We make small gear drives and housings in long runs for other firms, and want a finished product of our own on those lines.
It is to be a programmable remote-control humanoid toy for children of 4 to 9, sold through toy shops.

1. Volume is 100,000 a year, put together on our benches with screwdrivers and small presses. Drives and pieces should repeat within the toy where they can.
2. Standing with its arms lowered, it is 350 to 450 mm high, at most 300 mm wide and 150 mm deep. It weighs at most 1.5 kg.
3. It travels forwards and backwards and turns on smooth indoor floors, at 0.2 m/s or more. Its legs stride and its waist twists in time with this.
4. Each arm moves by itself: at least 130 degrees of swing fore and aft in no more than 2 s, 60 degrees of spread sideways and 70 degrees at the elbow. A raised arm stays up without using the battery. The hands carry nothing.
5. It doesn't tip over with both arms held forward on a floor that slopes by 5 degrees.
6. Children will force the arms. A push of 10 N at the hand, in any direction, must not damage drives or wires.
7. One charge gives 1.6 hours of mixed play. It recharges within 4 hours from a 5 V USB-C lead, in rooms of 5 to 40 °C.
8. The face changes its expression, the head lights up and feels a touch, and the toy plays sound and records speech. Standby and recording are worked on the body.
9. It obeys a 2.4 GHz handset and a phone. The handset is a separate project.
10. It must pass EN 71-1 and EN IEC 62115. Outer pieces can't be pulled off by hand, and cell and gears are reached only with a tool.
11. We will sell several colour versions, without new tooling for each.

The designer's answer:

**What the needs come to**

I aim at 400 mm and 1.28 kg, which is 12.6 N on the floor. I allow 125 g for an arm that reaches 180 mm, with its weight about halfway out. Holding it level takes 0.125 × 9.81 × 0.09 = 0.11 N m at the shoulder, and a forearm of 60 g takes about 0.035 N m at the elbow. A child's 10 N at the hand makes 1.8 N m, sixteen times the working load. So the arm drives must give way; they can't resist.

**1. It glides on its feet**

A true walker stands on one foot. At 1.5 kg, with the foot 54.5 mm from the middle, its hip must hold 14.7 × 0.0545 = 0.8 N m sideways, and each leg needs several motors. Instead, each foot has one motor, two 28 mm wheels on one axle and a 12 mm roller under the toe. Driving the feet at different speeds steers.

The wheels lie 32 mm behind the hip line and the rollers 46 mm in front. Both arms held forward shift the centre of mass by about 18 mm. At an estimated height of 200 mm, that leaves 28 mm, or about 8 degrees, before it tips.

**2. One crank strides and twists**

Separate motors for two hips and a waist would need three gearboxes in the pelvis, and would drift out of step without position sensors. One crank with a throw of 1.86 mm works in a slot 12.7 mm from the hip, so the right thigh swings asin(1.86/12.7) = 8.4 degrees each way. The lever's tip turns a rocker at the waist by about 15 degrees, and the rocker swings the left thigh the other way.

If both feet scrape the floor with a friction of 0.5, the hips need 0.41 N m together. In mid-stroke, with the pin at its nearest to the hip, that is 0.41 × 1.86/10.8 = 0.07 N m at the crank, against 0.12 N m at stall.

**3. Soles stay flat**

A leg that swung in one piece would tilt its foot by 8.4 degrees and lift one end of the 78 mm wheelbase by 11 mm. So each thigh has a hidden bar parallel to it, and the two keep shin and foot upright. At the end of the stride the bar's line passes 13.6 mm from the knee. With all the weight on one toe roller, 48 mm ahead of the knee, the bar takes 12.6 × 48/13.6, or about 45 N. Bars and levers are glass-filled nylon.

The hip shaft is 4 mm hardened stainless steel. With all the weight on one foot it sees 12.6 × 32/6.3 = 64 MPa.

**4. Worms hold the arms**

A plain spur train of the same ratio would need current to hold a pose: 0.11/578 = 0.19 mN m at a motor that draws 1 A for 2.3 mN m, so about 0.08 A for each raised arm. A worm holds for nothing.

| Axis | Range | Needs | Clutch slips at | Stall |
|---|---|---|---|---|
| Swing | 150° | 0.11 N m | 0.26 | 0.44 |
| Spread | 70° | 0.11 N m | 0.20 | 0.30 |
| Elbow | 80° | 0.035 N m | 0.17 | 0.25 |

Swing uses a size 130 motor through 40 × 3.8 × 3.8 = 578:1. Under the arm's weight it turns at about 100 degrees/s. Spread and elbow share a smaller box with a size 030 motor at 40 × 3.8 × 3 = 456:1.

**5. A forced arm slips, then stops**

Held rigidly, 1.8 N m would put 190 N on the last gear's teeth, over 200 MPa in nylon. So every worm box has a sprung toothed clutch. Just past each end of the swing, a lug on the shoulder's hub meets a stop in the chest with (1.8 − 0.26)/0.010, or about 150 N. The elbow has a lug too. The spread has two, one on each end of the upper arm's drum. Without them the other 1.8 − 0.20 = 1.6 N m would land on the thin edge of the shoulder's shell. Together they meet their stops with 1.6/0.010, or about 160 N.

Eight wires enter each arm in one sleeve. They leave the shoulder hub on its axis, so the swing only twists them.

**6. Foot drive**

Three spur stages of 38:10 give 55:1. At 13,000 rpm the wheels would run at 0.35 m/s. With 0.02 N m of drag per foot and the cell sagging to 3.2 V, about 0.24 m/s remains.

**7. One cell, few motors at once**

For 1.6 hours, a 600 mAh cell allows a mean of 0.375 A. The controller runs six motors at most: 6 × 0.35 + 0.25 = 2.35 A, under the 3 A fuse. As a resettable fuse carries less when warm, its rating at 40 °C must be checked. A larger cell, as need 7 calls for, takes more room in the back. The charger gives 0.26 A and watches the cell's thermistor. The slide switch cuts every drive through a transistor, so the switch itself carries no load.

**8. Face and buttons**

A black mask with 38 holes of 1.7 mm lies behind a smoked polycarbonate visor and turns a plain LED matrix into eyes and mouth. Foil under the crown senses touch. Both chest buttons have flanges behind the shell, and a hard stop 0.1 mm after the switch's stroke, so a fall can't press the switch any further than that.

**9. Shells and colours**

The body is ABS half shells, with walls of 2.2 mm in the trunk, mostly 2.8 mm in the legs and 1.7 mm in the arms. Every coloured accent is a piece of its own, painted before assembly or moulded in its colour. A new version changes paint or granulate and needs no masking on the white shells.

**Making**

- All plastic pieces are injection moulded; 100,000 a year carries the tools. Shell walls have 1 to 2.2 degrees of draft and most ribs 0.6. Screw posts are cored so that the skin doesn't sink.
- Upper arms, hand backs, fingers, thumbs and leg bars are the same on both sides.
- Worms, lay gears, outputs, wheels and rocker are acetal. The gears that mesh with them are mostly nylon.
- Worm wheels have straight teeth, so their mould opens plainly. This costs contact area and needs a quarter of a module of backlash.
- Outputs and crank need two slides for the clip's groove.
- Shafts and gear pins are cut from stainless wire, knurled and hardened.
- Bought: five size 130 and four size 030 motors, cell pack, speaker, microphone, switches, USB-C socket, screws, clips, push-on washers and dowel pins.

**Assembly and service**

1. Build the nine gearboxes, with worms or pinions pressed on the motors.
2. Press the wheels on the axles, stretch on the tyres and press a disc on outside each. Lay each foot drive in the outer foot. Close the shin on the foot's posts, then close instep and foot.
3. Put shaft, rod, levers and rocker on the stride drive. Hang the legs, lay in the leads and close the pelvis. Screw on the waist band.
4. Build the arms from hand to shoulder.
5. Fit buttons, main board and collar in the chest front, and set it on the waist band's flange. Lay in the arms and screw down their clamps.
6. Add the head, plug in the leads and close the back. Each kind of lead has a plug with its own poles or pitch.

Six screws open the back, and two more the cell's box. The thigh screws lie under covers, each held by a screw of its own.

**Check against the brief**

1. Volume: moulding suits it, but whether your benches can keep up isn't shown; the time to build one toy must be worked out. Benches: missed, as they also need glue guns and soldering irons. Can you add these, or must the wired and glued groups be bought ready-made? Seven worm boxes share two gear sizes.
2. Size and mass: met, at about 400 × 270 × 130 mm and 1.28 kg. At full stride the depth is about 148 mm.
3. Travel: 0.24 m/s calculated; to be tested on real floors. Turning is still open: the rollers carry about 12.6 × 32/78 = 5.2 N and must scrub sideways, 78 mm ahead of the wheels. The tyres' grip must be worked out against theirs, above all with the arms forward.
4. Arms: met for range, at 150, 70 and 80 degrees, and for holding: a worm that passes only 37% can't be driven back, and the closest clutch slips at 0.20 N m against 0.11. The swing takes about 1.5 s, or 1.8 s on a sagging cell. Positions between the end switches are timed, so they drift until an end is reached.
5. Tipping: about 8 degrees, an estimate to be tested.
6. Forced arms: to be tested, above all the spread, whose lugs must meet their stops before the arm reaches the thin edge of the shoulder's shell.
7. Running time: missed by the sum, and still to be tested, as it holds only below 0.375 A. The electronics take 0.25 A of that, which leaves 0.125/1.05, or 12% of the time, for walking. Unbroken walking draws about 1.3 A and lasts half an hour. A larger cell must go in: six motors running a third of the time take (0.25 + 6 × 0.35/3) × 1.6 = 1.52 Ah, and with it a roomier back and a stronger charger. Still to be worked out are the cell's place between the two swing drives and the charger's current: 0.5 A would take 1.52/0.5 = 3.0 hours plus the taper. The model below still lacks this, and that holds up its release. Charging is met in cooler rooms with the present cell and the switch at OFF, the only position in which the cell charges: 0.6/0.26 = 2.3 hours plus the taper, with the cell between 0 and 45 °C. In a room of 40 °C it may warm by only 5 °C beside its charger; that warming must be worked out before release.
8. Face, light, touch, sound and recording: provided for, but the boards are drawn without their components; to be tested.
9. Radio: planned on the main board; range to be tested.
10. Standards: to be tested. Cell and gears all lie behind screws, so only a tool reaches them. The thigh covers and the stretched-on tyres are the pieces most likely to come off. So each cover has a screw, as glue alone could let go, and each wheel has a disc outside its tyre, 0.9 mm higher than the rim, without which the tyre could be pulled off sideways.
11. Colours: met.

design.py (build123d, millimetres) builds the pieces and their assembly, and ends with product, the parts list, where each made piece names the folder of its shop programs. Its other words: bodies: what moves as one, the first standing still; joins: how the copies of a body hold; joints: a tree, each at 0 in the pose drawn; stops: copies that meet at the end of a range; loops: pins that close a linkage; couples: gears, screws, belts and cables; rolls: how it runs on the floor; cables: drawn only; order: each copy with the way it comes from, and how far; show: about six seconds of the product at work; along: threaded on before the wire is fixed; bends: pressed aside as the other moves; yearly: how many are made in a year; spec: the ratings, loads, sizes and flows of such a product; drives: what moves each axis; tools: tool points with their payload. Part 1 of 4:

FILE: design.py
"""Trunk pieces are drawn as seen from the front (x to the robot's left, y the height above the floor, z forward), limb pieces as
seen from the robot's left (x backward, y up, z outward). Every half shell leaves its mould along its own z."""

import math
from bisect import bisect
from collections import defaultdict, namedtuple
from functools import cache
from itertools import accumulate

from build123d import *


# ---------------------------------------------------------------- moulding and screws
WALL, LEG_WALL, THIN_WALL, CASE_WALL, RIB = 2.2, 2.8, 1.7, 1.2, 1.2
DRAFT, RIB_DRAFT, BORE_DRAFT, LEAN = 1.0, 0.6, 0.2, 2.2  # degrees on walls, on ribs and bosses, on polished core pins, and on sculpted flanks
SEAM, PLAY = 0.1, 0.15  # rim to parting; running play a side
GRIP, PIN_GRIP = 0.05, 0.015  # interference under the knurl of a shaft in acetal or nylon, and of a pin in ABS
SNUG, PILOT_FLOOR, CORE_PIN = 0.1, 1.5, 11  # whole play of the pivots that keep the trunk upright; wall left over a pilot hole; its greatest depth in diameters
SPIGOT, FAR = 1.5, 60  # how far a boss enters its mate; a height beyond every shell
FRONT, BACK, OUTER, INNER, LEFT, RIGHT = 1, -1, 1, -1, 1, -1
CUT, COMMON = Mode.SUBTRACT, Mode.INTERSECT
Screw = namedtuple("Screw", "d length head high pilot boss well floor")
BIG_SCREW = Screw(2.6, 8, 4.9, 2.1, 2.1, 5.5, 5.4, 2.0)
SMALL_SCREW = Screw(2.2, 6.5, 4.2, 1.8, 1.7, 4.6, 4.6, 1.5)

# ---------------------------------------------------------------- axes
SHOULDER, SHOULDER_TILT, SHOULDER_FACE = (77, 299), 8, 17  # lift axis; rise of the swing axis; chest wall to lift axis
UPPER_ARM_LENGTH, FOREARM_LENGTH = 61, 69
HIP, KNEE, ANKLE, BAR_OFFSET = (0, 189), (2, 124), (9, 52.5), (-15, -11)
THIGH_X, SHIN_X, FOOT_X = 42, 50.5, 54.5
SWING_RANGE, LIFT_RANGE, ELBOW_RANGE = (-30, 120), (15, 85), (0, 80)
HIP_SWING = 8.5  # hips and knees each way, as the crank's throw gives it; the waist follows by 15
SWING_OVERRUN, LIFT_OVERRUN, ELBOW_OVERRUN, HIP_OVERRUN = 2, 0.7, 1.5, 0.4  # degrees from the end of a range to its hard stop
SWING, LIFT, ELBOW, STRIDE = 0, 22.5, 20, 1.5

# ---------------------------------------------------------------- head: rings (z, x0, x1, y0, y1, jaw corner, brow corner)
HEAD_FRONT = [(-2, -38.7, 38.7, 319.8, 394.8, 26, 21), (10, -38.2, 38.2, 320.3, 394.3, 25.5, 20.7), (20, -37.3, 37.3, 321.3, 393, 24.5, 20.3),
              (27, -35.8, 35.8, 323.3, 391, 23, 19.7), (30.5, -34.2, 34.2, 325.3, 389, 21.5, 19), (31.8, -32.7, 32.7, 326.8, 387.5, 20.2, 18.2)]
HEAD_BACK = [(-2, -38.7, 38.7, 319.8, 394.8, 26, 21), (10, -38.2, 38.2, 320.3, 394.3, 25.7, 21), (20, -36.5, 36.5, 322.5, 392.5, 25, 21.5),
             (28, -32.5, 32.5, 327.5, 388, 23, 21), (33, -27, 27, 333.5, 382, 20, 19), (35, -21, 21, 339, 376, 16, 15)]
NECK_D, NECK_BOTTOM, NECK_PEGS, PEG = 40, 305.5, [(-7, 309.5), (7, 309.5)], 3.4
NECK_LUG = (-7, 7, 310.2, 312.8)  # under the chest's roof
VISOR = [(-31, 328.6, 18.5), (31, 328.6, 18.5), (31, 385.7, 16.5), (-31, 385.7, 16.5)]
VISOR_FLOOR, VISOR_FRONT, VISOR_CURVE, VISOR_MIDDLE = 25.5, 35, 170, 357.3
EYE_X, EYE_Y, DOT_PITCH, DOT_D = 8.3, 359.5, (4, 2.8), 1.7
MOUTH = [(2, 340.5), (6, 342), (10, 344.5)]
DOTS = [(s * (EYE_X + i * DOT_PITCH[0]), EYE_Y + k * DOT_PITCH[1]) for s in (-1, 1) for i in range(4) for k in range(4)] + [(s * x, y) for s in (-1, 1) for x, y in MOUTH]
FACE_WINDOW, FACE_BOARD, FACE_SCREWS, VISOR_SPIGOT = (-23, 23, 337.5, 371), (-27, 27, 335, 375), [(-20, 346), (20, 346)], 4.4
HEAD_SCREWS, HEAD_RIBS = [(-19, 380), (19, 380), (-9, 331), (9, 331)], (348, 364)
EAR = [(-10, 339.5, 5), (6, 339.5, 4), (7, 347, 4), (11.5, 352, 4), (11.5, 373, 6), (-10, 373, 5)]
EAR_X, EAR_RING, EAR_HIGH, EAR_CURVE, EAR_LEGS = 38.7, 3.6, 3.2, 90, (341.3, 371.2)
CROWN, CROWN_FOOT, CROWN_TOP, CROWN_NOTCH = (22.5, 23), 388, 399.5, (-4.5, 4.5, -23, -11)

# ---------------------------------------------------------------- chest: rows (y, x0, x1, z0, z1, corner along x, corner along z)
BELLY = [(220, -41.5, 41.5, -32.5, 34.5, 27, 19), (234, -45.6, 45.6, -32.5, 33.2, 28, 18), (251, -51.2, 51.2, -32.5, 33.6, 31, 18), (266, -55, 55, -32.5, 34.6, 33, 19), (280, -55, 55, -31, 34.4, 34, 19)]
BREAST = [(249, -54, 54, -35.5, 37.5, 32, 19), (259, -57, 57, -35.5, 39, 35, 20), (273, -64, 64, -35.5, 40, 45, 23), (290, -67, 67, -35, 37.3, 47, 15),
          (303, -65, 65, -32, 31, 38, 9), (312, -61, 61, -26, 23.5, 27, 8), (318, -55, 55, -18, 14.5, 20, 7), (320, -46, 46, -10, 7, 14, 4)]
BREAST_EDGE, BREAST_BEVEL = [(28, 270, 20), (43, 265.5, 14), (54, 253.5, 1), (80, 262, 0), (80, 335, 0)], [(-6, 0), (26, 0.5), (42, 4.6)]
BEADS = [[(43, 272.5, 1.5), (46, 275.5, 1.5), (63, 258.5, 0), (60, 255.5, 0)], [(28, 311, 0), (37, 311, 3), (41.5, 326, 0), (28, 326, 0)]]  # beside the ribs; beside the neck
BELLY_PLATE, PLATE_RISE = [(9, 229, 0), (23, 250, 20), (31, 270, 0), (31, 277, 0)], (-1.2, -0.4, 1.2, 1.8, 1.8)
HEM = {FRONT: [(9, 223.3, 32), (29, 233, 25), (60, 236, 0)], BACK: [(27, 229, 10), (38, 234, 6), (60, 236, 0)]}
SCOOP = [(12, 303.3, 40), (30, 312.5, 12), (33, 326, 0)]
COLLAR, COLLAR_LIP = [(20, 299.7, 18), (36.6, 311, 4), (36.8, 326, 0)], (23, 315.5)
PACK = [(34, 238, 5), (45, 288, 8), (36, 316, 6)]
PACK_DEPTH, RECESS, RECESS_FLOOR = 46, [(-20, 249, 3), (20, 249, 3), (19, 281, 4), (-19, 281, 4)], 41
STANDBY, RECORD, MICROPHONE = (0, 273), (32.4, 291), (17.3, 290.7)
STANDBY_D, RECORD_D, STANDBY_SEAT, RECORD_SEAT, MICROPHONE_SEAT = 26.4, 13.6, 34.4, 26.3, 31.5
STANDBY_TOP, RECORD_TOP, LENS_ARCS = 42, 34.6, (6.2, 8.2, 38)  # the arcs: two radii and half their angle
BUTTON_PLAY, BUTTON_TRAVEL = 0.3, 0.25  # a cap's free stroke, and its switch's
POWER_SWITCH, SOCKET, LAMP, SWITCH_TRAVEL = (0, 274), (1.5, 262), (-7, 262), 2
CHEST_SCREWS = [(-41.5, 244, 195), (41.5, 244, -15), (-51.5, 277), (51.5, 277), (-49, 312, 100), (49, 312, 80)]  # a third number: the direction of a web to the wall
BOARD, MAIN_BOARD_Z, POWER_BOARD_Z, TACT_HIGH = 1.6, 21.2, 33.2, 1.5
MAIN_BOARD = [(-32, 251, 2), (32, 251, 2), (32, 265, 2), (37, 272.5, 2), (39.5, 284, 2), (39.5, 299.5, 2), (-32, 299.5, 2)]
MAIN_SCREWS, POWER_SCREWS = [(-22, 255), (22, 255), (-13, 293), (22, 296), (33, 273)], [(-12, 268), (12, 268)]
CAP_STOP, STOP_SCREWS, STOP_Z = BUTTON_TRAVEL + 0.1, [(STANDBY[0], STANDBY[1] + s * 18.5) for s in (-1, 1)], (26.5, 28.5)  # a cap's stroke to its hard stop; the ears of the standby cap's stop
POWER_BOARD, CELL, CELL_AT, CELL_PAD = (-16, 16, 248, 280.5), (42, 25.5, 7), (0, 257, 21.4), (36, 20, 1)  # the pack with its protection board, and the foam on it
CELL_ROOM, CELL_LEADS = (43, 26.2, 7.7), 8.5  # its pocket, in which the foam is squeezed by 30%; from its middle to its leads
CELL_SCREWS, CELL_BED = [(s * 28, CELL_AT[1]) for s in (-1, 1)], CELL_AT[2] + CELL[2]
# The plugs on the back of the main board (x, y, poles, pitch): each kind of lead has its own. Those of the face board, and of the power board.
PLUGS = {"face": (0, 293, 6, 1), "right arm": (-7, 286, 8, 1), "left arm": (7, 286, 8, 1), "right swing": (-9.5, 279.5, 5, 1), "microphone": (0, 279.5, 3, 1), "left swing": (9.5, 279.5, 5, 1),
         "speaker": (0, 273, 2, 1.25), "right wheel": (-9.5, 266.5, 2, 1), "stride": (0, 266.5, 4, 1), "left wheel": (9.5, 266.5, 2, 1), "supply": (0, 259, 2, 2.5)}
PLUG_HIGH, FACE_PLUG, FOIL_PAD, CELL_PLUG, FEED_PADS = 4.3, (0, 340), (-16, 354.5), (-10.5, 276), (10.5, 276)
SPEAKER_D, SPEAKER_Y, SPEAKER_Z = 28, 295.5, 36.5

# ---------------------------------------------------------------- waist and pelvis
BAND = [(220, -37.9, 37.9, -26.2, 26.2, 23.5, 17.5), (231, -40.2, 40.2, -28.3, 28.3, 25, 19), (245, -42, 42, -29.4, 29.4, 26.5, 20.5)]
BAND_FLOOR, BAND_FLANGE, COLLAR_D = (224.1, 226.9), (236.5, 238.5, 1.2), 30  # the flange's two heights and its width
ROCKER, ROCKER_SCREWS = (217.4, 221.4, 20.5), [(-12, 0), (12, 0), (0, -12), (0, 12)]  # bottom of its forks, top and radius of its flange
BELT = [(204.3, -44, 44, -29.5, 25.5, 24, 17), (208, -46.5, 46.5, -31, 27.5, 26, 18), (213, -46.8, 46.8, -31, 28.3, 27, 19), (219, -44, 44, -29.5, 27.5, 26, 19), (224, -39, 39, -26, 25, 24, 18)]
CROTCH = [(164.5, -48, 48, -9, 9, 26, 4), (167, -48, 48, -19, 18, 26, 6), (174, -48, 48, -27.5, 26, 26, 9), (186, -48, 48, -32, 31, 26, 13), (206, -48, 48, -32.6, 31.8, 27, 17), (222, -46, 46, -30, 29.8, 27, 18)]
CROTCH_HALF = 23.4
SHIELD = [(20.8, 160, 0), (CROTCH_HALF, 175, 6), (CROTCH_HALF, 205.5, 4), (38, 206.5, 0), (38, 212.3, 0), (26.5, 212.5, 5), (21, 221.5, 0), (13.5, 221.5, 0), (7, 214.5, 2)]
SHIELD_BEVEL = [(-6, 0), (24, 0.35), (34, 2.6)]
PELVIS_SCREWS = [(-33, 213.5), (33, 213.5), (-17.5, 171.7, 225), (17.5, 171.7, -45)]
LEVER_X, LEVER_THICK, LEVER_TIP, LEVER_HUB, LEVER_KEY, TIP_D = 15, 3, 30.5, 11, 7.4, 4
LEVER_STUB, HIP_BOSS = 7, 9  # the lever's end, which takes a push-on washer; from the thigh's middle to the face under that washer
HIP_SHAFT, BAR_ROD, ROD_CHAMFER, THROW, CRANK_PIN = (4, 108), (5, 96), 0.1, 1.86, 3.6  # the chamfer is a share of the diameter

# ---------------------------------------------------------------- arm
BALL = [(25.6, -2), (25.5, 4), (25.1, 10), (24.2, 15.5), (21, 21.5), (13, 26.3), (0, 28)]  # (radius, z)
FIN = [(1, 20, 0), (18, 13, 0), (25.5, 23.5, 4), (19, 28, 7), (3, 25.3, 0)]
DIMPLES, SHOULDER_SCREWS = [(9, 12.5, 8.5), (15.5, 5, 5)], [(-11.8, 14.2, 145), (18.6, 21.8)]
DRUM_HALF, DRUM_R, HOOD_R = 15, 13.2, 22.3
LIFT_LUG, LIFT_STOP_Z = (3.5, 8.2, 12), (15.7, 17.9)  # thickness and two radii of the lugs on the drum's ends; where they overlap their stops
HUB_D, HUB_END, STUB_D = 14, 36, 10  # the ball's hub in the chest, and its stubs in the drum
HUB_FLANGE, HUB_WINDOW, STOP_R, STOP_HALF = (-23.1, -20.1), (-28.6, -23.6, 2.5), 15, 3  # along the swing axis; how far the lead's window laps over; reach and half thickness of the stop lug
CLAMP_X, CLAMP_WIDE, CLAMP_FOOT, CLAMP_FORK = -32.6, 5.4, (3.5, 5.5), 20.4  # the hub's inner bearing; its feet, in front of the axis; the lead's seat, behind it
CLAMP_SCREWS, SLEEVE, PINCH = [(CLAMP_X, s * 11.6) for s in (-1, 1)], 2.9, 2.6  # the arm's sleeved lead, and the gaps that grip it
UPPER_ARM = [(-49.5, -12, 12, -14.7, 14.7, 4, 4), (-45.5, -15.8, 15.8, -15.1, 15.1, 7, 5), (-32, -15.7, 15.7, -15.4, 15.4, 7, 5), (-25, -15.3, 15.3, -15.4, 15.4, 4.5, 3.5),
             (-19, -15.2, 15.2, -15.2, 15.2, 2, 2), (-8, -15.2, 15.2, -13.5, 14.6, 1.8, 1.8)]
BARREL_R, BARREL_HALF, TRUNNION, BARREL_KEY = 15.5, 15, 6, 10
ELBOW_LUG, ELBOW_STOP_Z, ELBOW_STOP_ARC = (3, -12.3, -6.3), (15.5, 18), 45  # half width and ends of the lug on the barrel's outer cheek; where it overlaps its stops; their length in degrees
UPPER_ARM_SCREWS = [(-10.8, -40.5, 180), (10.8, -40.5, 0)]
FOREARM = [(-80, -19, 19, -22, 7, 9, 8.5), (-66, -19.5, 19.5, -22.4, 12, 9, 10), (-50, -22.5, 23, -23, 18.3, 9, 12), (-28, -25, 27, -23, 22.8, 9.5, 10.5),
           (-12, -24.5, 27.5, -22.8, 23, 10, 9), (0, -20.5, 24, -22.5, 22, 7, 6), (10, -14.5, 17, -21.5, 20, 4, 4), (16, -6, 7, -20, 18, 3, 3)]
FOREARM_SLANT, CUFF_SLOPE, WRIST_Z = 0.11, 18, -8
POD, POD_HIGH = (-7, 9, -43, -19.5, 7.8), 1.4  # on the outside, under the elbow's disc
FOREARM_SCREWS = [(-19.5, -19.7, 180), (20.8, -17, 0), (-15.8, -55, 180), (16.2, -55, 0)]
HAND = [(-38, -16.5, 16.5, -7, 4.5, 3, 3), (-32, -19, 19, -8.5, 7.8, 4, 4), (-18, -19.5, 19.5, -10.3, 11, 5, 7), (-8, -17.5, 17.5, -10.5, 11, 5, 6), (-0.3, -14, 14, -10, 8.5, 5, 5)]
HAND_SCREWS, THUMB_SCREW, WRIST = [(-13.3, -24, 180), (13.3, -24, 0)], (-6, -12), (6, 5.5)
FINGERS = [(2, -38.3, -41.5), (-4, -38.3, -47), (-12, -40.3, -51.2), (-13, -40.6, -50.6), (-14, -40.9, -51.6), (-23.5, -39.5, -49.3), (-24.5, -39.2, -48.2), (-25.5, -38.9, -48.6),
           (-32.5, -37, -45.8), (-35.5, -37.3, -41.8)]  # (z, inner y, outer y)
THUMB = [(-7, 10.9, 13.5), (-11, 10.9, 20), (-15, 10.9, 23), (-22, 18.3, 28.7), (-23, 19.3, 28.6), (-24, 19.8, 29.6), (-31, 22.3, 31), (-34.5, 24, 28.3)]  # (y, inner z, outer z)
FINGER_WIDTH, TANG = 8.4, (10, 8.5, -3.9, 3.3)  # the fingers' tang in the hand (half width, length, and the levels that its ribs and its hook reach)

# ---------------------------------------------------------------- leg
THIGH = [(125.3, -28, 15, -15.5, 29.5, 8, 8), (129, -29.3, 17, -17, 31, 8, 8), (145, -29.3, 22, -18, 29, 11, 9), (165, -28, 24.5, -18.5, 25, 10, 9),
         (181, -25.5, 24.5, -17.8, 22, 7, 6), (186, -21.5, 23, -17.8, 21.2, 4, 4), (194, -18.5, 19.5, -17.8, 20, 4, 4), (199.8, -9, 10, -17, 18.6, 3, 3)]
THIGH_SLANT, THIGH_DRUM = -0.11, [(-23.5, 176, 0), (23, 176, 0), (24.5, 202.3, 18), (-24.5, 202.3, 18)]
KNEE_R, KNEE_FACE, KNEE_STUB, TONGUE_HALF = 14.5, 21.7, 7, 13.5
THIGH_SCREWS, COVER_PEGS, THIGH_LEVEL = [(9, 176), (6, 155)], [(-8, 183), (-8, 155)], 182
COVER, COVER_BASE, COVER_SLOPE = [(-15, 146.5, 3), (16, 146.5, 3), (16, 191, 3), (-15, 191, 3)], 20.9, -0.187
COVER_SCREW = (0, 167)
SHIN = [(58.5, -35.3, 41, -30.6, 30.6, 11, 17, 18, 18), (64, -34, 39.5, -29.7, 29.7, 11, 16, 18, 18), (88, -30, 30, -26.8, 26.8, 9, 13, 15, 16), (108, -29, 20.5, -25.2, 25.2, 8, 11, 11, 13),
        (116.5, -30.3, 17.5, -25.4, 25.4, 8, 10, 9, 11), (120, -28.5, 15, -23.5, 23.5, 7, 9, 8, 10)]
SHIN_NECK = [(44, -31.3, 36, -26.8, 26.8, 10, 15, 16, 16), (66, -31.3, 36, -26.8, 26.8, 10, 15, 16, 16)]
TONGUE = [(-24.3, 116, 0), (11.5, 116, 0), (11.5, 133, 7), (-22.8, 132, 3)]
ANKLE_R, ANKLE_FACE, INSTEP_BARREL = 21.5, 38, (-37.3, 61, 8.3, 11.3)  # barrel: x, y, radius, half width
KEEL, KEEL_HALF = [(-49.5, 16, 5), (-23.5, 16, 5), (-8, 52, 0), (-28, 52, 0), (-49.5, 28, 5)], 6
SHIN_SCREWS = [INSTEP_BARREL[:2], (22.5, 84, 20), (-19.3, 125)]
SHIN_RIBS = (74, 96)
BAR_X, BAR_THICK, BAR_PEG, BAR_BOW = 43, 4, 6, (11, 3.6)  # where and how far the bar bows round the shin's top screw
# Shoe and instep: rows along the foot (x, y0, y1, z0, z1, sole corner along y and z, top corner along y and z)
SHOE = [(-69, 8, 13, -7, 7, 1.5, 2, 1.5, 2), (-68, 5, 20, -18, 18, 5, 6, 6, 8), (-65.5, 3.3, 29, -28, 28, 8, 8, 11, 13), (-59, 2.5, 39, -37.5, 37.5, 8, 7, 16, 21), (-49, 2.5, 44.5, -42.5, 42.5, 7, 5, 17, 24),
        (-30, 2.5, 52, -45, 45, 4, 3, 22, 22), (10, 2.5, 52, -45, 45, 4, 3, 22, 20), (40, 2.5, 50, -42, 42, 4, 3, 20, 18), (53, 2.8, 46, -35, 35, 4, 4, 18, 14), (59, 4, 42, -23, 23, 4, 5, 16, 9)]
SHOE_TOP = [(-49, 60, 0), (-47.5, 41, 3), (-41, 32, 4), (-21, 31, 6), (-4, 18, 10), (20, 18, 10), (40, 21, 10), (70, 21, 0), (70, 60, 0)]
INSTEP = [(-52, 8, 39.5, -37.6, 37.6, 2, 2, 15, 21), (-46, 8, 43, -39, 39, 2, 2, 16.5, 22), (-39, 8, 50.3, -39.7, 39.7, 2, 2, 22, 17), (-28, 8, 54, -40.4, 40.4, 2, 2, 24, 13), (10, 8, 54, -41.6, 41.6, 2, 2, 30, 11),
          (38, 8, 53.5, -38.6, 38.6, 2, 2, 30, 14), (49, 8, 44, -32.8, 32.8, 2, 2, 22, 15), (55.5, 8, 27, -20.5, 20.5, 2, 2, 7, 8)]
INSTEP_FOOT = [(-60, 0, 0), (70, 0, 0), (70, 16, 0), (44, 16, 0), (42, 18.5, 0), (24, 18.5, 0), (22, 15, 0), (-8, 15, 0), (-20, 28, 0), (-60, 28, 0)]
INSTEP_POSTS, INSTEP_POST, INSTEP_PEG = [(-46, 36), (34.5, 41)], 5.2, (3.2, 4)  # one lies on the shin's keel, one under its neck; their diameter; diameter and length of their pegs
VENTS, VENT, VENT_WIDE = (33, 40), [(1, 24), (2.5, 31), (-1.5, 37)], 1.8  # two chevrons in the outer heel of each instep
TOE_PLATE = [(4.5, 25.5), (15, 22.5), (30, 16), (37, 11)]  # (y, half width)
KEEL_POSTS, KEEL_POST, FOOT_SCREWS = [(-43, 22.5), (-29.5, 22.5)], 7, [(-56, 13), (50.3, 11.7)]
WHEEL_D, WHEEL_RIM, WHEEL_WIDE, WHEEL_Z, AXLE_X, AXLE = 28, 23, 8, 9, 32, (2, 50)
TYRE_END = WHEEL_WIDE - 0.9  # where wheel and tyre end, and the disc outside them begins
ROLLER, ROLLER_X, ROLLER_PIN = (12, 14), -46, (2, 24)

# ---------------------------------------------------------------- gearboxes, all
Motor = namedtuple("Motor", "length wide thick shaft boss")
Stage = namedtuple("Stage", "module pinion gear")
Size = namedtuple("Size", "module pin pin_length motor face screws lay_angle last flank")  # last: the stage that drives the clutch; flank: the slope of its dogs
LARGE = Size(0.5, 2, 22, Motor(25, 20, 15, 2, 6), 12.2, ((12, 9.8), (1.6, -26)), 235, Stage(0.5, 10, 38), 25)  # size 130 motor
SMALL = Size(0.4, 1.5, 20, Motor(19, 15.5, 12, 1.5, 5), 10.2, ((10.6, 7.9), (-0.6, -22.2)), 246, Stage(0.6, 8, 24), 30)  # size 030 motor
PINION_TEETH, GEAR_TEETH, WORM_TEETH, WORM_QUOTIENT, SHIFT, BACKLASH = 10, 38, 40, 11, 0.3, 0.09
WORM_BACKLASH = 0.25  # in modules. The worm wheels have straight teeth to leave a plain mould; the worm's slant takes half of this and damp a third
ELBOW_MODULE, ELBOW_TEETH, DRIVER_TEETH, ELBOW_GEAR_Z = 0.7, 36, 41, (15.6, 18.4)
ELBOW_WEB, DRIVER_HUB, GEAR_KEEPER = 1.6, 9.6, (6.9, 8.1)  # the web of both gears; the driver's hub; radii of the forearm's ring over the fixed gear
SWING_BOX_TURN, LIFT_BOX_TURN, ELBOW_BOX_TURN = -15, -19, -12
WORM_WHEEL_Z, LAY_Z, OUTPUT_Z = (-2.2, -1.4, 1.4, 4), (1.6, 3.9, 10.8), (5.9, 10, 10.8)  # levels over the worm's axis
STEM_D, STEM_Z, FLANGE_Z, FLANGE_R, CEILING, JOURNAL, KEY, KEY_END = 5, 4.1, (11.5, 12.6), 5.2, 12.8, 7.4, 5, 19.3
CLIP_GROOVE, CLIP_D, CLIP_THICK, CLIP_Z = 4, 9, 0.7, 5.1  # E-clip DIN 6799 4
SPRING_D, SPRING_WIRE, SPRING_COILS, SPRING_FREE, SPRING_Z = 7.6, 0.7, 1.5, 7.2, CLIP_Z + CLIP_THICK  # 15 N as fitted, 17.6 N as the dogs part
DOGS, DOG_R = 8, (2.9, 4.9)  # greased, and with the gear's drag along its teeth, the large clutch slips at 0.26 N m and the small one at 0.2: about 35 MPa at the tooth roots
LID_TOP, PIN_TOP, WORM_SPAN = CEILING + CASE_WALL, 12.4, (-6.5, 4.3)
LEAF, LEAF_Z, CONTACT, CONTACT_GAP = (9.5, 0.1), (11.1, 12.6), 7, 0.25  # length and thickness of a switch's leaf; length of its contacts
SWITCH_BASE, SWITCH_PEGS, SWITCH_AT = (-3, 3, -3.5, 0), [(-1.7, -1.75), (1.7, -1.75)], 15  # the last: from the output's axis to the leaf's root
LUG_R, LUG_FACE, LUG_BACK, LUG_EARLY = 7, 0.7, 2, 1  # a lug closes its contact at 0.35 of push, 4.5 degrees before the end of the range, and pushes 0.85 there
CAM_THROW, INDEX_AT = 0.5, (9.7, -5.4)  # the crank's eccentric pushes its leaf 0.85 at most (200 MPa); where that leaf's root lies from the crank
SWING_BOX_X, LIFT_BOX_Z, ELBOW_BOX_Z, WAIST_BOX_X = -50.4, -1.1, 1.2, 0.8  # where the worm's plane lies in its link
WAIST_WHEEL, CRANK_ANGLE, SHAFT_SEAT = (14, 194.3), 194.5, 2.9
FOOT_TRAIN, FOOT_BOX_HALF, FOOT_MOTOR_Z = (171, 172, 180), 6.5, 1.4  # directions from the axle to the lay gears and the motor
FOOT_EYE, FOOT_BOX_SCREWS, FOOT_PIN, FOOT_PIN_BOSS = (-49, -2.3), [(-47.6, 6.2), (-8, 15)], 16, 8.8
MOTOR_STAY = (1.2, 3.2)  # radius of the foot lid's post behind the motor, and how far it reaches down the can


# ================================================================ drawing tools
def sin(angle):
    return math.sin(math.radians(angle))


def cos(angle):
    return math.cos(math.radians(angle))


def tan(angle):
    return math.tan(math.radians(angle))


def polar(r, angle, centre=(0, 0)):
    return centre[0] + r * cos(angle), centre[1] + r * sin(angle)


def bearing(a, b):
    return math.degrees(math.atan2(b[1] - a[1], b[0] - a[0]))


def turn(point, angle):
    x, y, *rest = point
    return (x * cos(angle) - y * sin(angle), x * sin(angle) + y * cos(angle), *rest)


def rect(x0, x1, y0, y1, r=0):
    return [(x0, y0, r), (x1, y0, r), (x1, y1, r), (x0, y1, r)]


def square(side, angle=0, centre=(0, 0), r=0.4):
    """A square key with a corner at that angle."""
    return [(*polar(side / math.sqrt(2), angle + 90 * k, centre), r) for k in range(4)]


def opposite(points):
    return [(-x, y, r) for x, y, r in reversed(points)]


def both(points):
    """A whole outline from its right half."""
    return points + opposite(points)


def around(circles):
    """The corners of a band drawn tight round circles (x, y, radius), given counter-clockwise."""
    normals = [bearing(a, b) - math.degrees(math.acos((a[2] - b[2]) / math.dist(a[:2], b[:2]))) for a, b in zip(circles, circles[1:] + circles[:1])]
    bends = [(normals[k] - normals[k - 1]) % 360 for k in range(len(circles))]
    return [(*polar(c[2] / cos(bend / 2), n - bend / 2, c), c[2]) for c, n, bend in zip(circles, normals, bends)]


def outline(points, inset=0.0, z=0.0, slope=0.0):
    """A closed wire through corners (x, y, radius), moved inward by inset, on the plane z + slope * y."""
    if sum(a[0] * b[1] - b[0] * a[1] for a, b in zip(points, points[1:] + points[:1])) < 0:
        points = points[::-1]
    spots, corners = [Vector(p[0], p[1]) for p in points], []
    for k, p in enumerate(spots):
        u, v = (p - spots[k - 1]).normalized(), (spots[(k + 1) % len(spots)] - p).normalized()
        bend = math.atan2(u.cross(v).Z, u.dot(v))
        p = p + Vector(-u.Y - v.Y, u.X + v.X) * (inset / (1 + u.dot(v)))
        r = max(points[k][2] - inset * math.copysign(1, bend), 0.2) if points[k][2] else 0
        run = r * math.tan(abs(bend) / 2)
        corner = [p - u * run, p + (v - u).normalized() * (r / math.cos(bend / 2) - r), p + v * run] if r else [p]
        corners.append([Vector(q.X, q.Y, z + slope * q.Y) for q in corner])
    edges = []
    for corner, after in zip(corners, corners[1:] + corners[:1]):
        edges += [Edge.make_three_point_arc(*corner)] if len(corner) > 1 else []
        edges.append(Edge.make_line(corner[-1], after[0]))
    return Wire(edges)


def stack(points, levels, slope=0.0):
    """An outline carried through levels (z, inset)."""
    return Solid.make_loft([outline(points, inset, z, slope) for z, inset in levels], ruled=True)


def pad(points, z0, z1, inset=0.0, draft=DRAFT, bevel=0.0, slope=0.0):
    """An outline that holds at z0 and narrows toward z1 by the draft (widens, if that is negative)."""
    top = inset + abs(z1 - z0) * tan(draft)
    return stack(points, [(z0, inset), (z1 - math.copysign(bevel, z1 - z0), top), (z1, top + bevel)] if bevel else [(z0, inset), (z1, top)], slope)


def rib(x0, x1, y0, y1, z=-4.0):
    """A rib from its free edge at z up into the wall."""
    return pad(rect(x0, x1, y0, y1), z, FAR, draft=-RIB_DRAFT)


def turned(profile, centre=(0, 0)):
    """A profile (radius, z, corner radius) revolved about an upright axis."""
    face = Face(Plane.XZ * outline([(*p, 0)[:3] for p in profile]))
    return Pos(*centre[:2]) * Solid.revolve(face, 360, Axis.Z)


def post(centre, d, z0, z1, draft=RIB_DRAFT):
    """A round of diameter d at z0 that narrows toward z1 (widens, if the draft is negative)."""
    return turned([(0, z0), (d / 2, z0), (d / 2 - abs(z1 - z0) * tan(draft), z1), (0, z1)], centre)


def hole(centre, d, z0, z1, lead=0.0, draft=0.0):
    """A plain bore, with a lead-in chamfer at z0."""
    mouth = [(d / 2 + lead, z0), (d / 2, z0 + math.copysign(lead, z1 - z0))] if lead else [(d / 2, z0)]
    return turned([(0, z0), *mouth, (d / 2 - abs(z1 - z0) * tan(draft), z1), (0, z1)], centre)


def pillar(centre, d, z):
    """A boss from its free end at z up into the wall."""
    return post(centre, d, z, FAR, -RIB_DRAFT)


def ribbed(profile, centre, thick):
    """Four ribs inside a turned profile that starts at their free end."""
    cross = [turn(p, 90 * k) for k in range(4) for p in ((9, -thick / 2, 0), (9, thick / 2, 0), (thick / 2, thick / 2, 0))]
    return Pos(*centre) * common(pad(cross, profile[0][1], FAR, draft=-RIB_DRAFT), turned(profile))


def lying(profile, way, origin=(0, 0, 0)):
    """A turned profile whose axis lies in the parting plane."""
    return Plane(origin, x_dir=(0, 0, -1), z_dir=way).location * turned(profile)


def notch(d, a, b):
    """A round passage from a to b in the parting plane."""
    way = Vector(*b) - Vector(*a)
    return lying([(0, 0), (d / 2, 0), (d / 2, way.length), (0, way.length)], way, a)


def prism(points, plane, z0, z1):
    """An outline on another plane, extruded square to it."""
    return plane.location * pad(points, z0, z1, draft=0)


def even(rows, count):
    """So many rows at even steps, on curves through the given rows that never overshoot them."""
    steps = [math.hypot(b[0] - a[0], max(abs(v - u) for u, v in zip(a[1:5], b[1:5]))) for a, b in zip(rows, rows[1:])]
    rates = [[(v - u) / h for u, v in zip(a, b)] for a, b, h in zip(rows, rows[1:], steps)]
    slopes = [rates[0], *([2 * p * q / (p + q) if p * q > 0 else 0 for p, q in zip(a, b)] for a, b in zip(rates, rates[1:])), rates[-1]]
    run, out = [0, *accumulate(steps)], []
    for s in (i * run[-1] / (count - 1) for i in range(count)):
        k = min(bisect(run, s), len(steps)) - 1
        t, h = (s - run[k]) / steps[k], steps[k]
        out.append([(1 + 2 * t) * (1 - t) ** 2 * a + t * (1 - t) ** 2 * h * p + t * t * (3 - 2 * t) * b + t * t * (t - 1) * h * q for a, b, p, q in zip(rows[k], rows[k + 1], slopes[k], slopes[k + 1])])
    return out


def shrunk(rows, wall, count, open_start=False):
    """The rows of the room that a wall of that thickness leaves."""
    fine = even(rows, 150)
    along = [r[0] for r in fine]

    def row(s):
        k = min(max(bisect(along, s), 1), len(fine) - 1)
        return [u + (v - u) * (s - along[k - 1]) / (along[k] - along[k - 1]) for u, v in zip(fine[k - 1], fine[k])]

    out, first, last = [], along[0] + (-1 if open_start else wall), along[-1] - wall
    for s in (first + (last - first) * i / 80 for i in range(81)):
        near = [(row(s + wall * sin(a)), wall * cos(a)) for a in range(-80, 81, 8)]
        sides = [max(r[i] + d for r, d in near) if i % 2 else min(r[i] - d for r, d in near) for i in range(1, 5)]
        out.append([s, *sides, *(max(c - 0.6 * wall, 0.8) for c in row(s)[5:])])
    return even(out, count)


def grown(rows, by):
    """Rows whose outline lies further out."""
    return [(y + by * ((k == len(rows) - 1) - (k == 0)), x0 - by, x1 + by, z0 - by, z1 + by, *rest) for k, (y, x0, x1, z0, z1, *rest) in enumerate(rows)]


def half(rows, side, wall=0.0, ease=0.0, slant=0.0, level=0.0, lengthwise=False):
    """One half of a sculpted link on +z, reaching a little past its parting; with a wall, the room inside it.
    ease makes the corners facets with edges of about that radius; the parting is z = slant * (y - level)."""
    rows = [r if len(r) > 7 else (*r, *r[5:]) for r in rows]
    count, wires = min(6 + 2 * len(rows), 22), []
    for k, (y, x0, x1, z0, z1, a0, b0, a1, b1) in enumerate(shrunk(rows, wall, count) if wall else even(rows, count)):
        top, base = z1 if side > 0 else -z0, side * slant * (y - level)
        foot = base - (4 if wall else 2)
        fit = min(0.85 * (x1 - x0 - 2 * (top - base) * tan(LEAN)) / (a0 + a1), 1)
        a0, a1, b0, b1 = a0 * fit, a1 * fit, min(b0, 0.9 * (top - base)), min(b1, 0.9 * (top - base))
        flat = [(x0, foot), (x0, top - b0), (x0 + a0, top), (x1 - a1, top), (x1, top - b1), (x1, foot)]
        flat = [Vector(x + (z - base) * tan(LEAN) * (1 if i < 3 else -1), 0, z) for i, (x, z) in enumerate(flat)]
        poles = [flat[0]]
        for i, (a, b) in enumerate(zip(flat, flat[1:])):
            step = (b - a) * min(ease / (b - a).length, 1 / 3)
            poles += [a + step, b - step, b] if ease else [(a + b) / 2, b] if i % 2 == 0 else [b]
        lean = tan(DRAFT) * (1 - 2 * k / (count - 1))
        poles = [Vector(y + (p.Z - base) * lean, p.X, p.Z) if lengthwise else Vector(p.X, y + (p.Z - base) * lean, p.Z) for p in poles]
        knots = [0, 0, 0, *range(len(poles) - 2), *[len(poles) - 3] * 3]
        wires.append(Wire([Edge.make_bspline(poles, knots, 3), Edge.make_line(poles[-1], poles[0])]))
    return Solid.make_loft(wires)


def mound(rows, wall=0.0):
    """A rounded box through rings along z; with a wall, the room inside it."""
    rings = shrunk(rows, wall, 14, True) if wall else even(rows, 14)
    return Solid.make_loft([outline([(x0, y0, low - wall / 2), (x1, y0, low - wall / 2), (x1, y1, high - wall / 2), (x0, y1, high - wall / 2)], z=z) for z, x0, x1, y0, y1, low, high in rings])


def common(a, b):
    return (a & b).solids()[0]


def parting(slant=0.0, level=0.0, gap=SEAM):
    return Plane((0, level, gap), x_dir=(1, 0, 0), z_dir=(0, -slant, 1))


def flipped(piece):
    """The mirror image of a piece in its parting plane."""
    return mirror(piece, about=Plane.XY)


def bosses(spots, screw, heads):
    """The bosses of a row of screws in one half: wells for their heads, or posts for their threads."""
    d = screw.well + 2 * RIB if heads else screw.boss
    return [pillar(p, d, -9) for p in spots] + [Pos(*p[:2]) * Rot(0, 0, way) * rib(0, 9, -0.5, 0.5, -9) for p in spots for way in p[2:]]


def pilots(piece, spots, screw, mouths):
    """Holes for threads, from their mouths right down to the wall, so that no solid post stands behind the skin."""
    holes = []
    for p, z in zip(spots, mouths):
        skin = min(max(hit.Z for hit, _ in piece.find_intersection_points(Axis((*polar(screw.pilot, a, p), z), (0, 0, 1)))) for a in range(0, 360, 60))
        holes.append(hole(p, screw.pilot + 0.06, z, min(max(skin - PILOT_FLOOR, z + screw.length - 1), z + CORE_PIN * screw.pilot), 0.2, RIB_DRAFT))
    return holes


def fasten(piece, spots, screw, heads, slant=0.0, level=0.0):
    """Finishes those bosses on the piece in hand: each post has a spigot that bears in its well's counterbore."""
    spigot, bases = screw.boss - 1, [slant * (p[1] - level) for p in spots]
    if heads:
        seat, mouth = SPIGOT + screw.floor, spigot / 2 + 0.1
        profile = [(0, -1), (mouth + 0.2, -1), (mouth, SPIGOT), (screw.d / 2 + 0.15, SPIGOT), (screw.d / 2 + 0.15, seat), (screw.well / 2, seat), (screw.well / 2 + FAR * tan(RIB_DRAFT), FAR), (0, FAR)]
        add([Pos(0, 0, z) * turned(profile, p) for p, z in zip(spots, bases)], mode=CUT)
    else:
        add([post(p, spigot, z + 0.7, z - SPIGOT, 2) for p, z in zip(spots, bases)])
        add(pilots(piece, spots, screw, [z - SPIGOT for z in bases]), mode=CUT)


def reach(points, y):
    """The least and greatest x of an outline near the height y."""
    wire = outline(points)
    spots = [p.X for p in wire.positions([k / 400 for k in range(400)]) if abs(p.Y - y) < RIB]
    return min(spots), max(spots)


# ================================================================ gearbox layout
def centres(size):
    return size.module * (PINION_TEETH + GEAR_TEETH) / 2


def worm_x(size):
    return size.module * (WORM_TEETH + WORM_QUOTIENT) / 2


def switch_seat(waist):
    """Where a leaf switch lies under the lid: pointing at the output, or passing by the crank."""
    return Pos(*CRANK_IN_BOX) * Pos(*INDEX_AT) * Rot(0, 0, 90) if waist else Pos(0, -SWITCH_AT)


def floor_z(size):
    return -size.motor.wide / 2 - PLAY


def in_waist_box(x, y):
    """A place on the side of the pelvis, in the waist gearbox's coordinates."""
    return y - WAIST_WHEEL[1], x - WAIST_WHEEL[0]


BAR_TOP, BAR_BOTTOM = [(p[0] + BAR_OFFSET[0], p[1] + BAR_OFFSET[1]) for p in (HIP, KNEE)]
CRANK_IN_BOX = polar(centres(LARGE), CRANK_ANGLE)
CRANK = (WAIST_WHEEL[0] + CRANK_IN_BOX[1], WAIST_WHEEL[1] + CRANK_IN_BOX[0])
CRANK_TOP = LEVER_X + WAIST_BOX_X - 0.2  # the crank's journal reaches its lever
ELBOW_CENTRES = ELBOW_MODULE * (ELBOW_TEETH + DRIVER_TEETH) / 2
FOOT_SHAFTS = list(accumulate(FOOT_TRAIN, lambda p, angle: polar(centres(LARGE), angle, p), initial=(0, 0)))  # axle, two lay gears, motor


def case_outline(size, waist=False):
    """Round the worm wheel, the second shaft, the motor and the two screws."""
    rim, x, flat = CASE_WALL + 0.6, worm_x(size), size.motor.thick / 2 + 0.25 + CASE_WALL - 2
    gear, tail = size.module * (GEAR_TEETH + 2) / 2 + rim, -size.face - size.motor.length - 0.35 - CASE_WALL + 2
    second = [(*CRANK_IN_BOX, gear), (*in_waist_box(*BAR_TOP), BAR_ROD[0] / 2 + 1.8)] if waist else [(*polar(centres(size), size.lay_angle), gear)]
    return around([(0, 0, size.module * (WORM_TEETH + 2) / 2 + rim), *second, (x - flat - 1.5, tail, 2), (x + flat, tail, 2), (x + flat, -size.face + 0.5, 2), (*size.screws[0], 3.7)])


def hub_angle(travel, middle, box_turn):
    """Where a corner of the output's square points in the link's frame."""
    return box_turn + SQUARE_CLOCK + travel - middle


SQUARE_CLOCK = 45 - SWING_BOX_TURN
SWING_AXIS = Pos(*SHOULDER) * Rot(0, 0, SHOULDER_TILT)
CASE_EARS, EAR_END = ((13.7, 0), (-45, 1.3)), 5  # where along the swing gearbox its two ears lie in the chest, and where they begin and end
ELBOW_SOCKETS = [(0, -ELBOW_CENTRES), (0, -ELBOW_CENTRES - 26)]


# ================================================================ head
def neck(wall=0.0):
    r = NECK_D / 2 - wall
    return lying([(0, NECK_BOTTOM + wall - 0.8), (r, NECK_BOTTOM + wall), (r, 329), (0, 329)], (0, 1, 0))


UPRIGHT = Plane((0, 0, 0), x_dir=(1, 0, 0), z_dir=(0, 1, 0))


def head(side):
    rows, heads = HEAD_FRONT if side == FRONT else HEAD_BACK, side == BACK
    with BuildPart() as room:
        add([mound(rows, WALL), neck(WALL)])
        if side == FRONT:
            add(pad(rect(-45, 45, 322, 400), VISOR_FLOOR - WALL, FAR), mode=CUT)
        else:
            add([rib(-45, 45, y, y + RIB, 12) for y in HEAD_RIBS], mode=CUT)
        add(bosses(HEAD_SCREWS, BIG_SCREW, heads), mode=CUT)
        add([rib(s * (CROWN[0] + 0.9), s * (CROWN[0] + 2), CROWN_FOOT - 2, 400) for s in (-1, 1)], mode=CUT)  # they take the crown's lugs
    with BuildPart() as part:
        add([mound(rows), neck()])
        if side == BACK:
            add(pad(rect(*NECK_LUG), NECK_D / 2 - WALL, NECK_D / 2 + 4))
        if side == FRONT:
            add(pad(VISOR, VISOR_FLOOR, FAR, -PLAY, -DRAFT), mode=CUT)
        add(room.part, mode=CUT)
        split(bisect_by=parting())
        fasten(part.part, HEAD_SCREWS, BIG_SCREW, heads)
        opening = [(-CROWN[0] - 0.6, 2, 0), (-CROWN[0] - 0.2, -CROWN[1] - 0.2, 19), (CROWN[0] + 0.2, -CROWN[1] - 0.2, 19), (CROWN[0] + 0.6, 2, 0)]
        add([prism(opening, UPRIGHT, CROWN_FOOT - 0.3, CROWN_TOP), pad(rect(-CROWN[0] - 3.3, CROWN[0] + 3.3, CROWN_FOOT - 0.2, 391.8), -1, 5.2)], mode=CUT)
        add([pad(rect(s * 33, s * 41, y - 1.9, y + 1.9), -1, 3.2) for s in (-1, 1) for y in EAR_LEGS], mode=CUT)
        add(notch(7, (0, NECK_BOTTOM - 2), (0, NECK_BOTTOM + 4)), mode=CUT)
        if side == FRONT:
            add([post(p, PEG + 0.2, 12, 23, -DRAFT) for p in NECK_PEGS], mode=CUT)
            x0, x1, y0, y1 = FACE_WINDOW
            window = both([(13, y0, 1), (13, 352, 1), (x1, 352, 1), (x1, y1, 1)])
            add([pad(window, 20, 30, draft=0), *(hole(p, VISOR_SPIGOT + 0.2, 20, 30) for p in FACE_SCREWS)], mode=CUT)
    return part.part


@cache
def make_head_front():
    return head(FRONT)


@cache
def make_head_back():
    return flipped(head(BACK))


def visor_dome(wall=0.0):
    r, top = VISOR_CURVE - wall, VISOR_FRONT - wall
    arc = [(r * sin(a), 0, top - r + r * cos(a)) for a in (0, 9, 18)]
    face = Face(Wire([Edge.make_three_point_arc(*arc), *Wire.make_polygon([arc[2], (arc[2][0], 0, 15), (0, 0, 15), arc[0]], close=False).edges()]))
    return Pos(0, VISOR_MIDDLE) * Solid.revolve(face, 360, Axis.Z)


MASK_THICK = 1.0


@cache
def make_visor():
    seat, end = VISOR_FLOOR + MASK_THICK, VISOR_FLOOR - WALL + 0.05
    with BuildPart() as room:
        add(common(pad(VISOR, seat - 1, FAR, 1.5), visor_dome(1.5)))
        add([pillar(p, SMALL_SCREW.boss, seat - 2) for p in FACE_SCREWS], mode=CUT)
    with BuildPart() as part:
        add(common(pad(VISOR, seat, FAR), visor_dome()))
        add(room.part, mode=CUT)
        add([post(p, VISOR_SPIGOT, seat, end) for p in FACE_SCREWS])
        add([hole(p, SMALL_SCREW.pilot, end, end + 8, 0.2) for p in FACE_SCREWS], mode=CUT)
    return part.part


@cache
def make_dot_mask():
    """A black plate behind the visor, with a hole for each dot of the face.."""
    with BuildPart() as part:
        add(pad(VISOR, VISOR_FLOOR, VISOR_FLOOR + MASK_THICK))
        with Locations(*DOTS):
            Cylinder(DOT_D / 2, 2 * FAR, mode=CUT)
        with Locations(*FACE_SCREWS):
            Cylinder(VISOR_SPIGOT / 2 + 0.1, 2 * FAR, mode=CUT)
    return part.part


@cache
def make_crown():
    """The touch cap; z is the height."""
    shape = rect(-CROWN[0], CROWN[0], -CROWN[1], CROWN[1], 19)
    with BuildPart() as part:
        add(stack(shape, [(CROWN_FOOT, 0), (394.6, 0.2), (396.2, 1.1), (397.4, 2.7), (398.2, 5), (398.5, 7.4), (CROWN_TOP - 0.3, 8.2), (CROWN_TOP, 10)]))
        add(pad(rect(-CROWN[0] - 3, CROWN[0] + 3, -5, 5, 1), CROWN_FOOT, 391.6))  # lugs under the head's roof
        add(stack(shape, [(CROWN_FOOT - 1, 1.6), (394.2, 1.8), (395.7, 3.2), (396.6, 5.6), (CROWN_TOP - 2, 10.5)]), mode=CUT)
        add(pad(rect(*CROWN_NOTCH, 1), CROWN_TOP + 0.7, CROWN_TOP + 5, draft=-3, slope=0.14), mode=CUT)
    return part.part


def ear(hand):
    """A light ring with a stirrup that the head's halves shut in; z is outward."""
    ring, back = [(hand * x, y, r) for x, y, r in EAR], EAR_X - WALL - 1.3
    with BuildPart() as part:
        crest = lying([(0, -20), (EAR_CURVE, -20), (EAR_CURVE, 20), (0, 20)], (1, 0, 0), (0, sum(EAR_LEGS) / 2, EAR_X + EAR_HIGH - 0.05 - EAR_CURVE))
        add(common(pad(ring, EAR_X, EAR_X + EAR_HIGH, bevel=1), crest))
        add(stack(ring, [(EAR_X - 1, EAR_RING), (EAR_X + EAR_HIGH - 1, EAR_RING - 0.1), (EAR_X + EAR_HIGH + 0.1, EAR_RING - 1)]), mode=CUT)
        add(pad(rect(-2.6, 2.6, EAR_LEGS[0] - 1.4, EAR_LEGS[1] + 1.4), EAR_X, back - 1.6))
        add(pad(rect(-4, 4, EAR_LEGS[0] + 1.9, EAR_LEGS[1] - 1.9), back, EAR_X, draft=-DRAFT), mode=CUT)
    return part.part


@cache
def make_left_ear():
    return ear(LEFT)


@cache
def make_right_ear():
    return ear(RIGHT)


# ================================================================ chest
def each_shoulder(shapes):
    """Features drawn on the left swing axis, for both sides."""
    return [s for shape in shapes for s in (SWING_AXIS * shape, (SWING_AXIS * shape).mirror(Plane.YZ))]


def beyond_shoulder(gap):
    return pad(rect(-SHOULDER_FACE - gap, 20, -40, 40), -6, FAR, draft=-RIB_DRAFT)


def pack(wall=0.0):
    return stack(both(PACK), [(-3 - wall, wall), (PACK_DEPTH - 9 - wall / 2, wall + 1), (PACK_DEPTH - wall, wall / 2 + 9)])


def breast_edge(wall=0.0):
    return stack(both(BREAST_EDGE), [(z - wall / 2, inset + wall) for z, inset in BREAST_BEVEL])


def swing_stop(side):
    """What the hub's lug meets just past each end of the swing: 10 N at the hand presses it with 150 N."""
    x0, x1 = HUB_FLANGE[0] - 0.2, -SHOULDER_FACE - WALL + 0.2
    if side == FRONT:
        angle = SWING_RANGE[1] + SWING_OVERRUN - 90
        face = STOP_R * sin(angle) + STOP_HALF * cos(angle) + 0.1
        return rib(x0, x1, face, face + 2.4, 3)
    angle = SWING_OVERRUN - SWING_RANGE[0]
    return pad(rect(x0, x1, -11, -8.4), STOP_HALF / cos(angle), FAR, draft=-RIB_DRAFT, slope=-tan(angle))

def chest(side):
    heads, r = side == BACK, SPEAKER_D / 2
    with BuildPart() as room:
        add(common(half(BREAST, side, WALL), breast_edge(WALL + 0.3)))
        add(half([(210, *BELLY[0][1:]), *BELLY], side, WALL))
        if side == FRONT:
            add(turned([(0, STANDBY_SEAT), (15.6, STANDBY_SEAT), (23, 43), (0, 43)], STANDBY), mode=CUT)
            add(post(STANDBY, STANDBY_D + 4, 28, STANDBY_SEAT, 2))
        else:
            add(pack(WALL))
            add(pad(RECESS, RECESS_FLOOR - WALL, FAR, -WALL, -10), mode=CUT)
        add(each_shoulder([beyond_shoulder(WALL + 0.3)]), mode=CUT)
        add(bosses(CHEST_SCREWS, BIG_SCREW, heads), mode=CUT)
        add(each_shoulder([swing_stop(side), rib(SWING_BOX_X - EAR_END - 1.8, SWING_BOX_X + 2, CASE_EARS[1][0] - 0.6, CASE_EARS[1][0] + 0.6)]), mode=CUT)
        add([rib(-24, 24, y, y + 1.4, 18) - half(grown(BAND, by), FRONT) for y, by in ((BAND_FLANGE[0] - 1.65, PLAY), (BAND_FLANGE[1] + 0.25, -THIN_WALL))], mode=CUT)  # groove for the band
        if side == FRONT:
            add([pillar(RECORD, RECORD_D + 3.2, RECORD_SEAT), pillar(MICROPHONE, 8.4, MICROPHONE_SEAT - 2.5)], mode=CUT)
            add([pillar(p, SMALL_SCREW.boss, MAIN_BOARD_Z + BOARD) for p in MAIN_SCREWS], mode=CUT)
            add([pillar(p, SMALL_SCREW.boss, STOP_Z[1]) for p in STOP_SCREWS], mode=CUT)
            add(each_shoulder([rib(CLAMP_X - 0.7, CLAMP_X + 0.7, -11, 11, CLAMP_FOOT[1] + 0.2), *(pillar(p, SMALL_SCREW.boss, CLAMP_FOOT[1]) for p in CLAMP_SCREWS)]), mode=CUT)
            add([rib(-5, 5, 298.2, 299.4, 26), rib(-38.2, -37, 311, 325, 4), rib(37, 38.2, 311, 325, 4)], mode=CUT)  # seat of the collar
        else:
            add(each_shoulder([rib(SWING_BOX_X - EAR_END - 1.8, SWING_BOX_X + 2, CASE_EARS[0][0] - 0.6, CASE_EARS[0][0] + 0.6)]), mode=CUT)
            add([pillar(p, SMALL_SCREW.boss, POWER_BOARD_Z) for p in POWER_SCREWS], mode=CUT)
            add([pillar(p, BIG_SCREW.boss, CELL_BED + CASE_WALL) for p in CELL_SCREWS], mode=CUT)
            add(turned([(r + 0.15, SPEAKER_Z - 2.5), (r + 1.3, SPEAKER_Z - 2.5), (r + 1.5, 47), (r - 1.4, 47), (r - 1.2, SPEAKER_Z), (r + 0.1, SPEAKER_Z)], (0, SPEAKER_Y)), mode=CUT)
    with BuildPart() as part:
        add([common(half(BREAST, side), breast_edge()), half(BELLY, side)])
        if side == FRONT:
            proud, plate = half(grown(BREAST, 0.9), side), half([(*row[:4], row[4] + rise, *row[5:]) for row, rise in zip(BELLY, PLATE_RISE)], side)
            add([common(proud, pad(strip, -6, FAR, draft=RIB_DRAFT)) for bead in BEADS for strip in (bead, opposite(bead))])
            add(common(plate, pad(both(BELLY_PLATE), 24, 40, -2, 25)))
            add(turned([(0, STANDBY_SEAT + WALL), (14.6, STANDBY_SEAT + WALL), (19.5, 42), (0, 42)], STANDBY), mode=CUT)
        else:
            add(pack())
            add(pad(RECESS, RECESS_FLOOR, FAR, 0, -10), mode=CUT)
        add(each_shoulder([beyond_shoulder(0.3)]), mode=CUT)
        add(room.part, mode=CUT)
        add(pad(both(HEM[side] + [(60, 200, 0)]), -6, FAR, draft=-DRAFT), mode=CUT)
        split(bisect_by=parting())
        fasten(part.part, CHEST_SCREWS, BIG_SCREW, heads)
        add(each_shoulder([notch(HUB_D + 2 * PLAY, (-HUB_END, 0), (-10, 0))]), mode=CUT)
        ears = CASE_EARS[side == FRONT:]
        add(each_shoulder([pad(rect(SWING_BOX_X - EAR_END - PLAY, SWING_BOX_X - start + PLAY, y - 2, y + 2), -1, 1) for y, start in ears]), mode=CUT)
        if side == FRONT:
            add(pad(both(SCOOP), -6, FAR, draft=-DRAFT), mode=CUT)
            add([post(STANDBY, STANDBY_D + 0.4, 33, 45, -DRAFT), post(RECORD, RECORD_D + 0.4, RECORD_SEAT - 1, 40, -DRAFT)], mode=CUT)
            add([hole(MICROPHONE, 2, 30, 40), hole(MICROPHONE, 6.1, MICROPHONE_SEAT - 2.5, MICROPHONE_SEAT, 0.3)], mode=CUT)
            clamps = [tuple((SWING_AXIS * Pos(*p)).position)[:2] for p in CLAMP_SCREWS]
            for spots, z in ((MAIN_SCREWS, MAIN_BOARD_Z + BOARD), (STOP_SCREWS, STOP_Z[1]), ([(s * x, y) for x, y in clamps for s in (-1, 1)], CLAMP_FOOT[1])):
                add(pilots(part.part, spots, SMALL_SCREW, [z] * len(spots)), mode=CUT)
        else:
            add(notch(NECK_D + 0.5, (0, 312), (0, 325)), mode=CUT)
            add([pad(rect(-w, w, y - 0.8, y + 0.8, 0.7), 42, 50, draft=0) for y, w in ((SPEAKER_Y + v, 12 - abs(v) / 2) for v in (-6.6, -2.2, 2.2, 6.6))], mode=CUT)  # grille
            x, y = POWER_SWITCH
            add([pad(rect(x - 7.5, x + 7.5, y - 3.6, y + 3.6, 1), 37, 44, draft=0), hole(LAMP, 1.6, 37, 44)], mode=CUT)
            add(pad(rect(SOCKET[0] - 4.7, SOCKET[0] + 4.7, SOCKET[1] - 1.85, SOCKET[1] + 1.85, 1.7), 37, 44, draft=0), mode=CUT)  # USB-C
            add([hole(p, SMALL_SCREW.pilot, POWER_BOARD_Z, POWER_BOARD_Z + 5.6, 0.2) for p in POWER_SCREWS], mode=CUT)
            add(pilots(part.part, CELL_SCREWS, BIG_SCREW, [CELL_BED + CASE_WALL] * 2), mode=CUT)
    return part.part


@cache
def make_chest_front():
    return chest(FRONT)


@cache
def make_chest_back():
    return flipped(chest(BACK))


@cache
def make_collar():
    """Lies behind the chest's neckline and pegs the head."""
    r, top = COLLAR_LIP
    with BuildPart() as room:
        add(half(BREAST, FRONT, WALL + 1.8))
        add(lying([(0, 298), (NECK_D / 2 + 0.25, 298), (NECK_D / 2 + 0.25, 325), (0, 325)], (0, 1, 0)))
    with BuildPart() as part:
        add(common(half(BREAST, FRONT, WALL + 0.2), pad(both(COLLAR), -6, FAR, draft=RIB_DRAFT)))
        add(lying([(0, 305), (r + 4.6, 305), (r, top - 1.2), (r - 1.2, top), (0, top + 0.6)], (0, 1, 0)))
        add(room.part, mode=CUT)
        split(bisect_by=parting())
        add([post(p, PEG, 23, 15.5) for p in NECK_PEGS])
    return part.part


@cache
def make_shoulder_clamp():
    """The hub's inner bearing: screwed into the chest front, it holds the arm while the chest is open. Its fork grips the arm's lead. z is rearward.."""
    x0, x1, r, (seat, foot) = CLAMP_X - CLAMP_WIDE / 2, CLAMP_X + CLAMP_WIDE / 2, HUB_D / 2 + PLAY, CLAMP_FOOT
    end, top, grip = CLAMP_SCREWS[1][1] + CLAMP_WIDE / 2, CLAMP_FORK + 2.6, PINCH / 2
    arch = both([(end, -foot, 0), (end - 0.1, -seat, 0), (r + 1.9, -seat, 0.4), (r + 1.7, r + 1.7, r + 1.4)])
    with BuildPart() as part:
        add(common(prism(arch, Plane.YZ, x0 - 1, x1 + 1), pad(rect(x0, x1, -end - 1, end + 1), -foot, top, draft=RIB_DRAFT)))
        add(pad(rect(CLAMP_X - 1.1, CLAMP_X + 1.1, -4, 4, 1), r - 1, top, draft=RIB_DRAFT))
        add(prism(both([(r + 0.15, -foot - 1, 0), (r, r, r - 0.05)]), Plane.YZ, x0 - 1, x1 + 1), mode=CUT)
        add(prism(both([(grip - 0.05, CLAMP_FORK - grip, grip - 0.1), (grip, top - 0.8, 0), (grip + 1, top + 0.5, 0)]), Plane.YZ, x0, x1), mode=CUT)
        add([hole(p, SMALL_SCREW.d + 0.3, -foot, 0) for p in CLAMP_SCREWS], mode=CUT)
    return part.part


def cell_plate(z0, z1):
    """The outline that the cell's tray and lid share."""
    (x, y, _), w, h, r = CELL_AT, CELL_ROOM[0] / 2 + CASE_WALL, CELL_ROOM[1] / 2 + CASE_WALL, BIG_SCREW.well / 2 + RIB + 0.3
    return [pad(rect(x - w, x + w, y - h, y + h, 2), z0, z1), pad(rect(CELL_SCREWS[0][0] - r, CELL_SCREWS[1][0] + r, y - r, y + r, r - 0.1), z0, z1)]
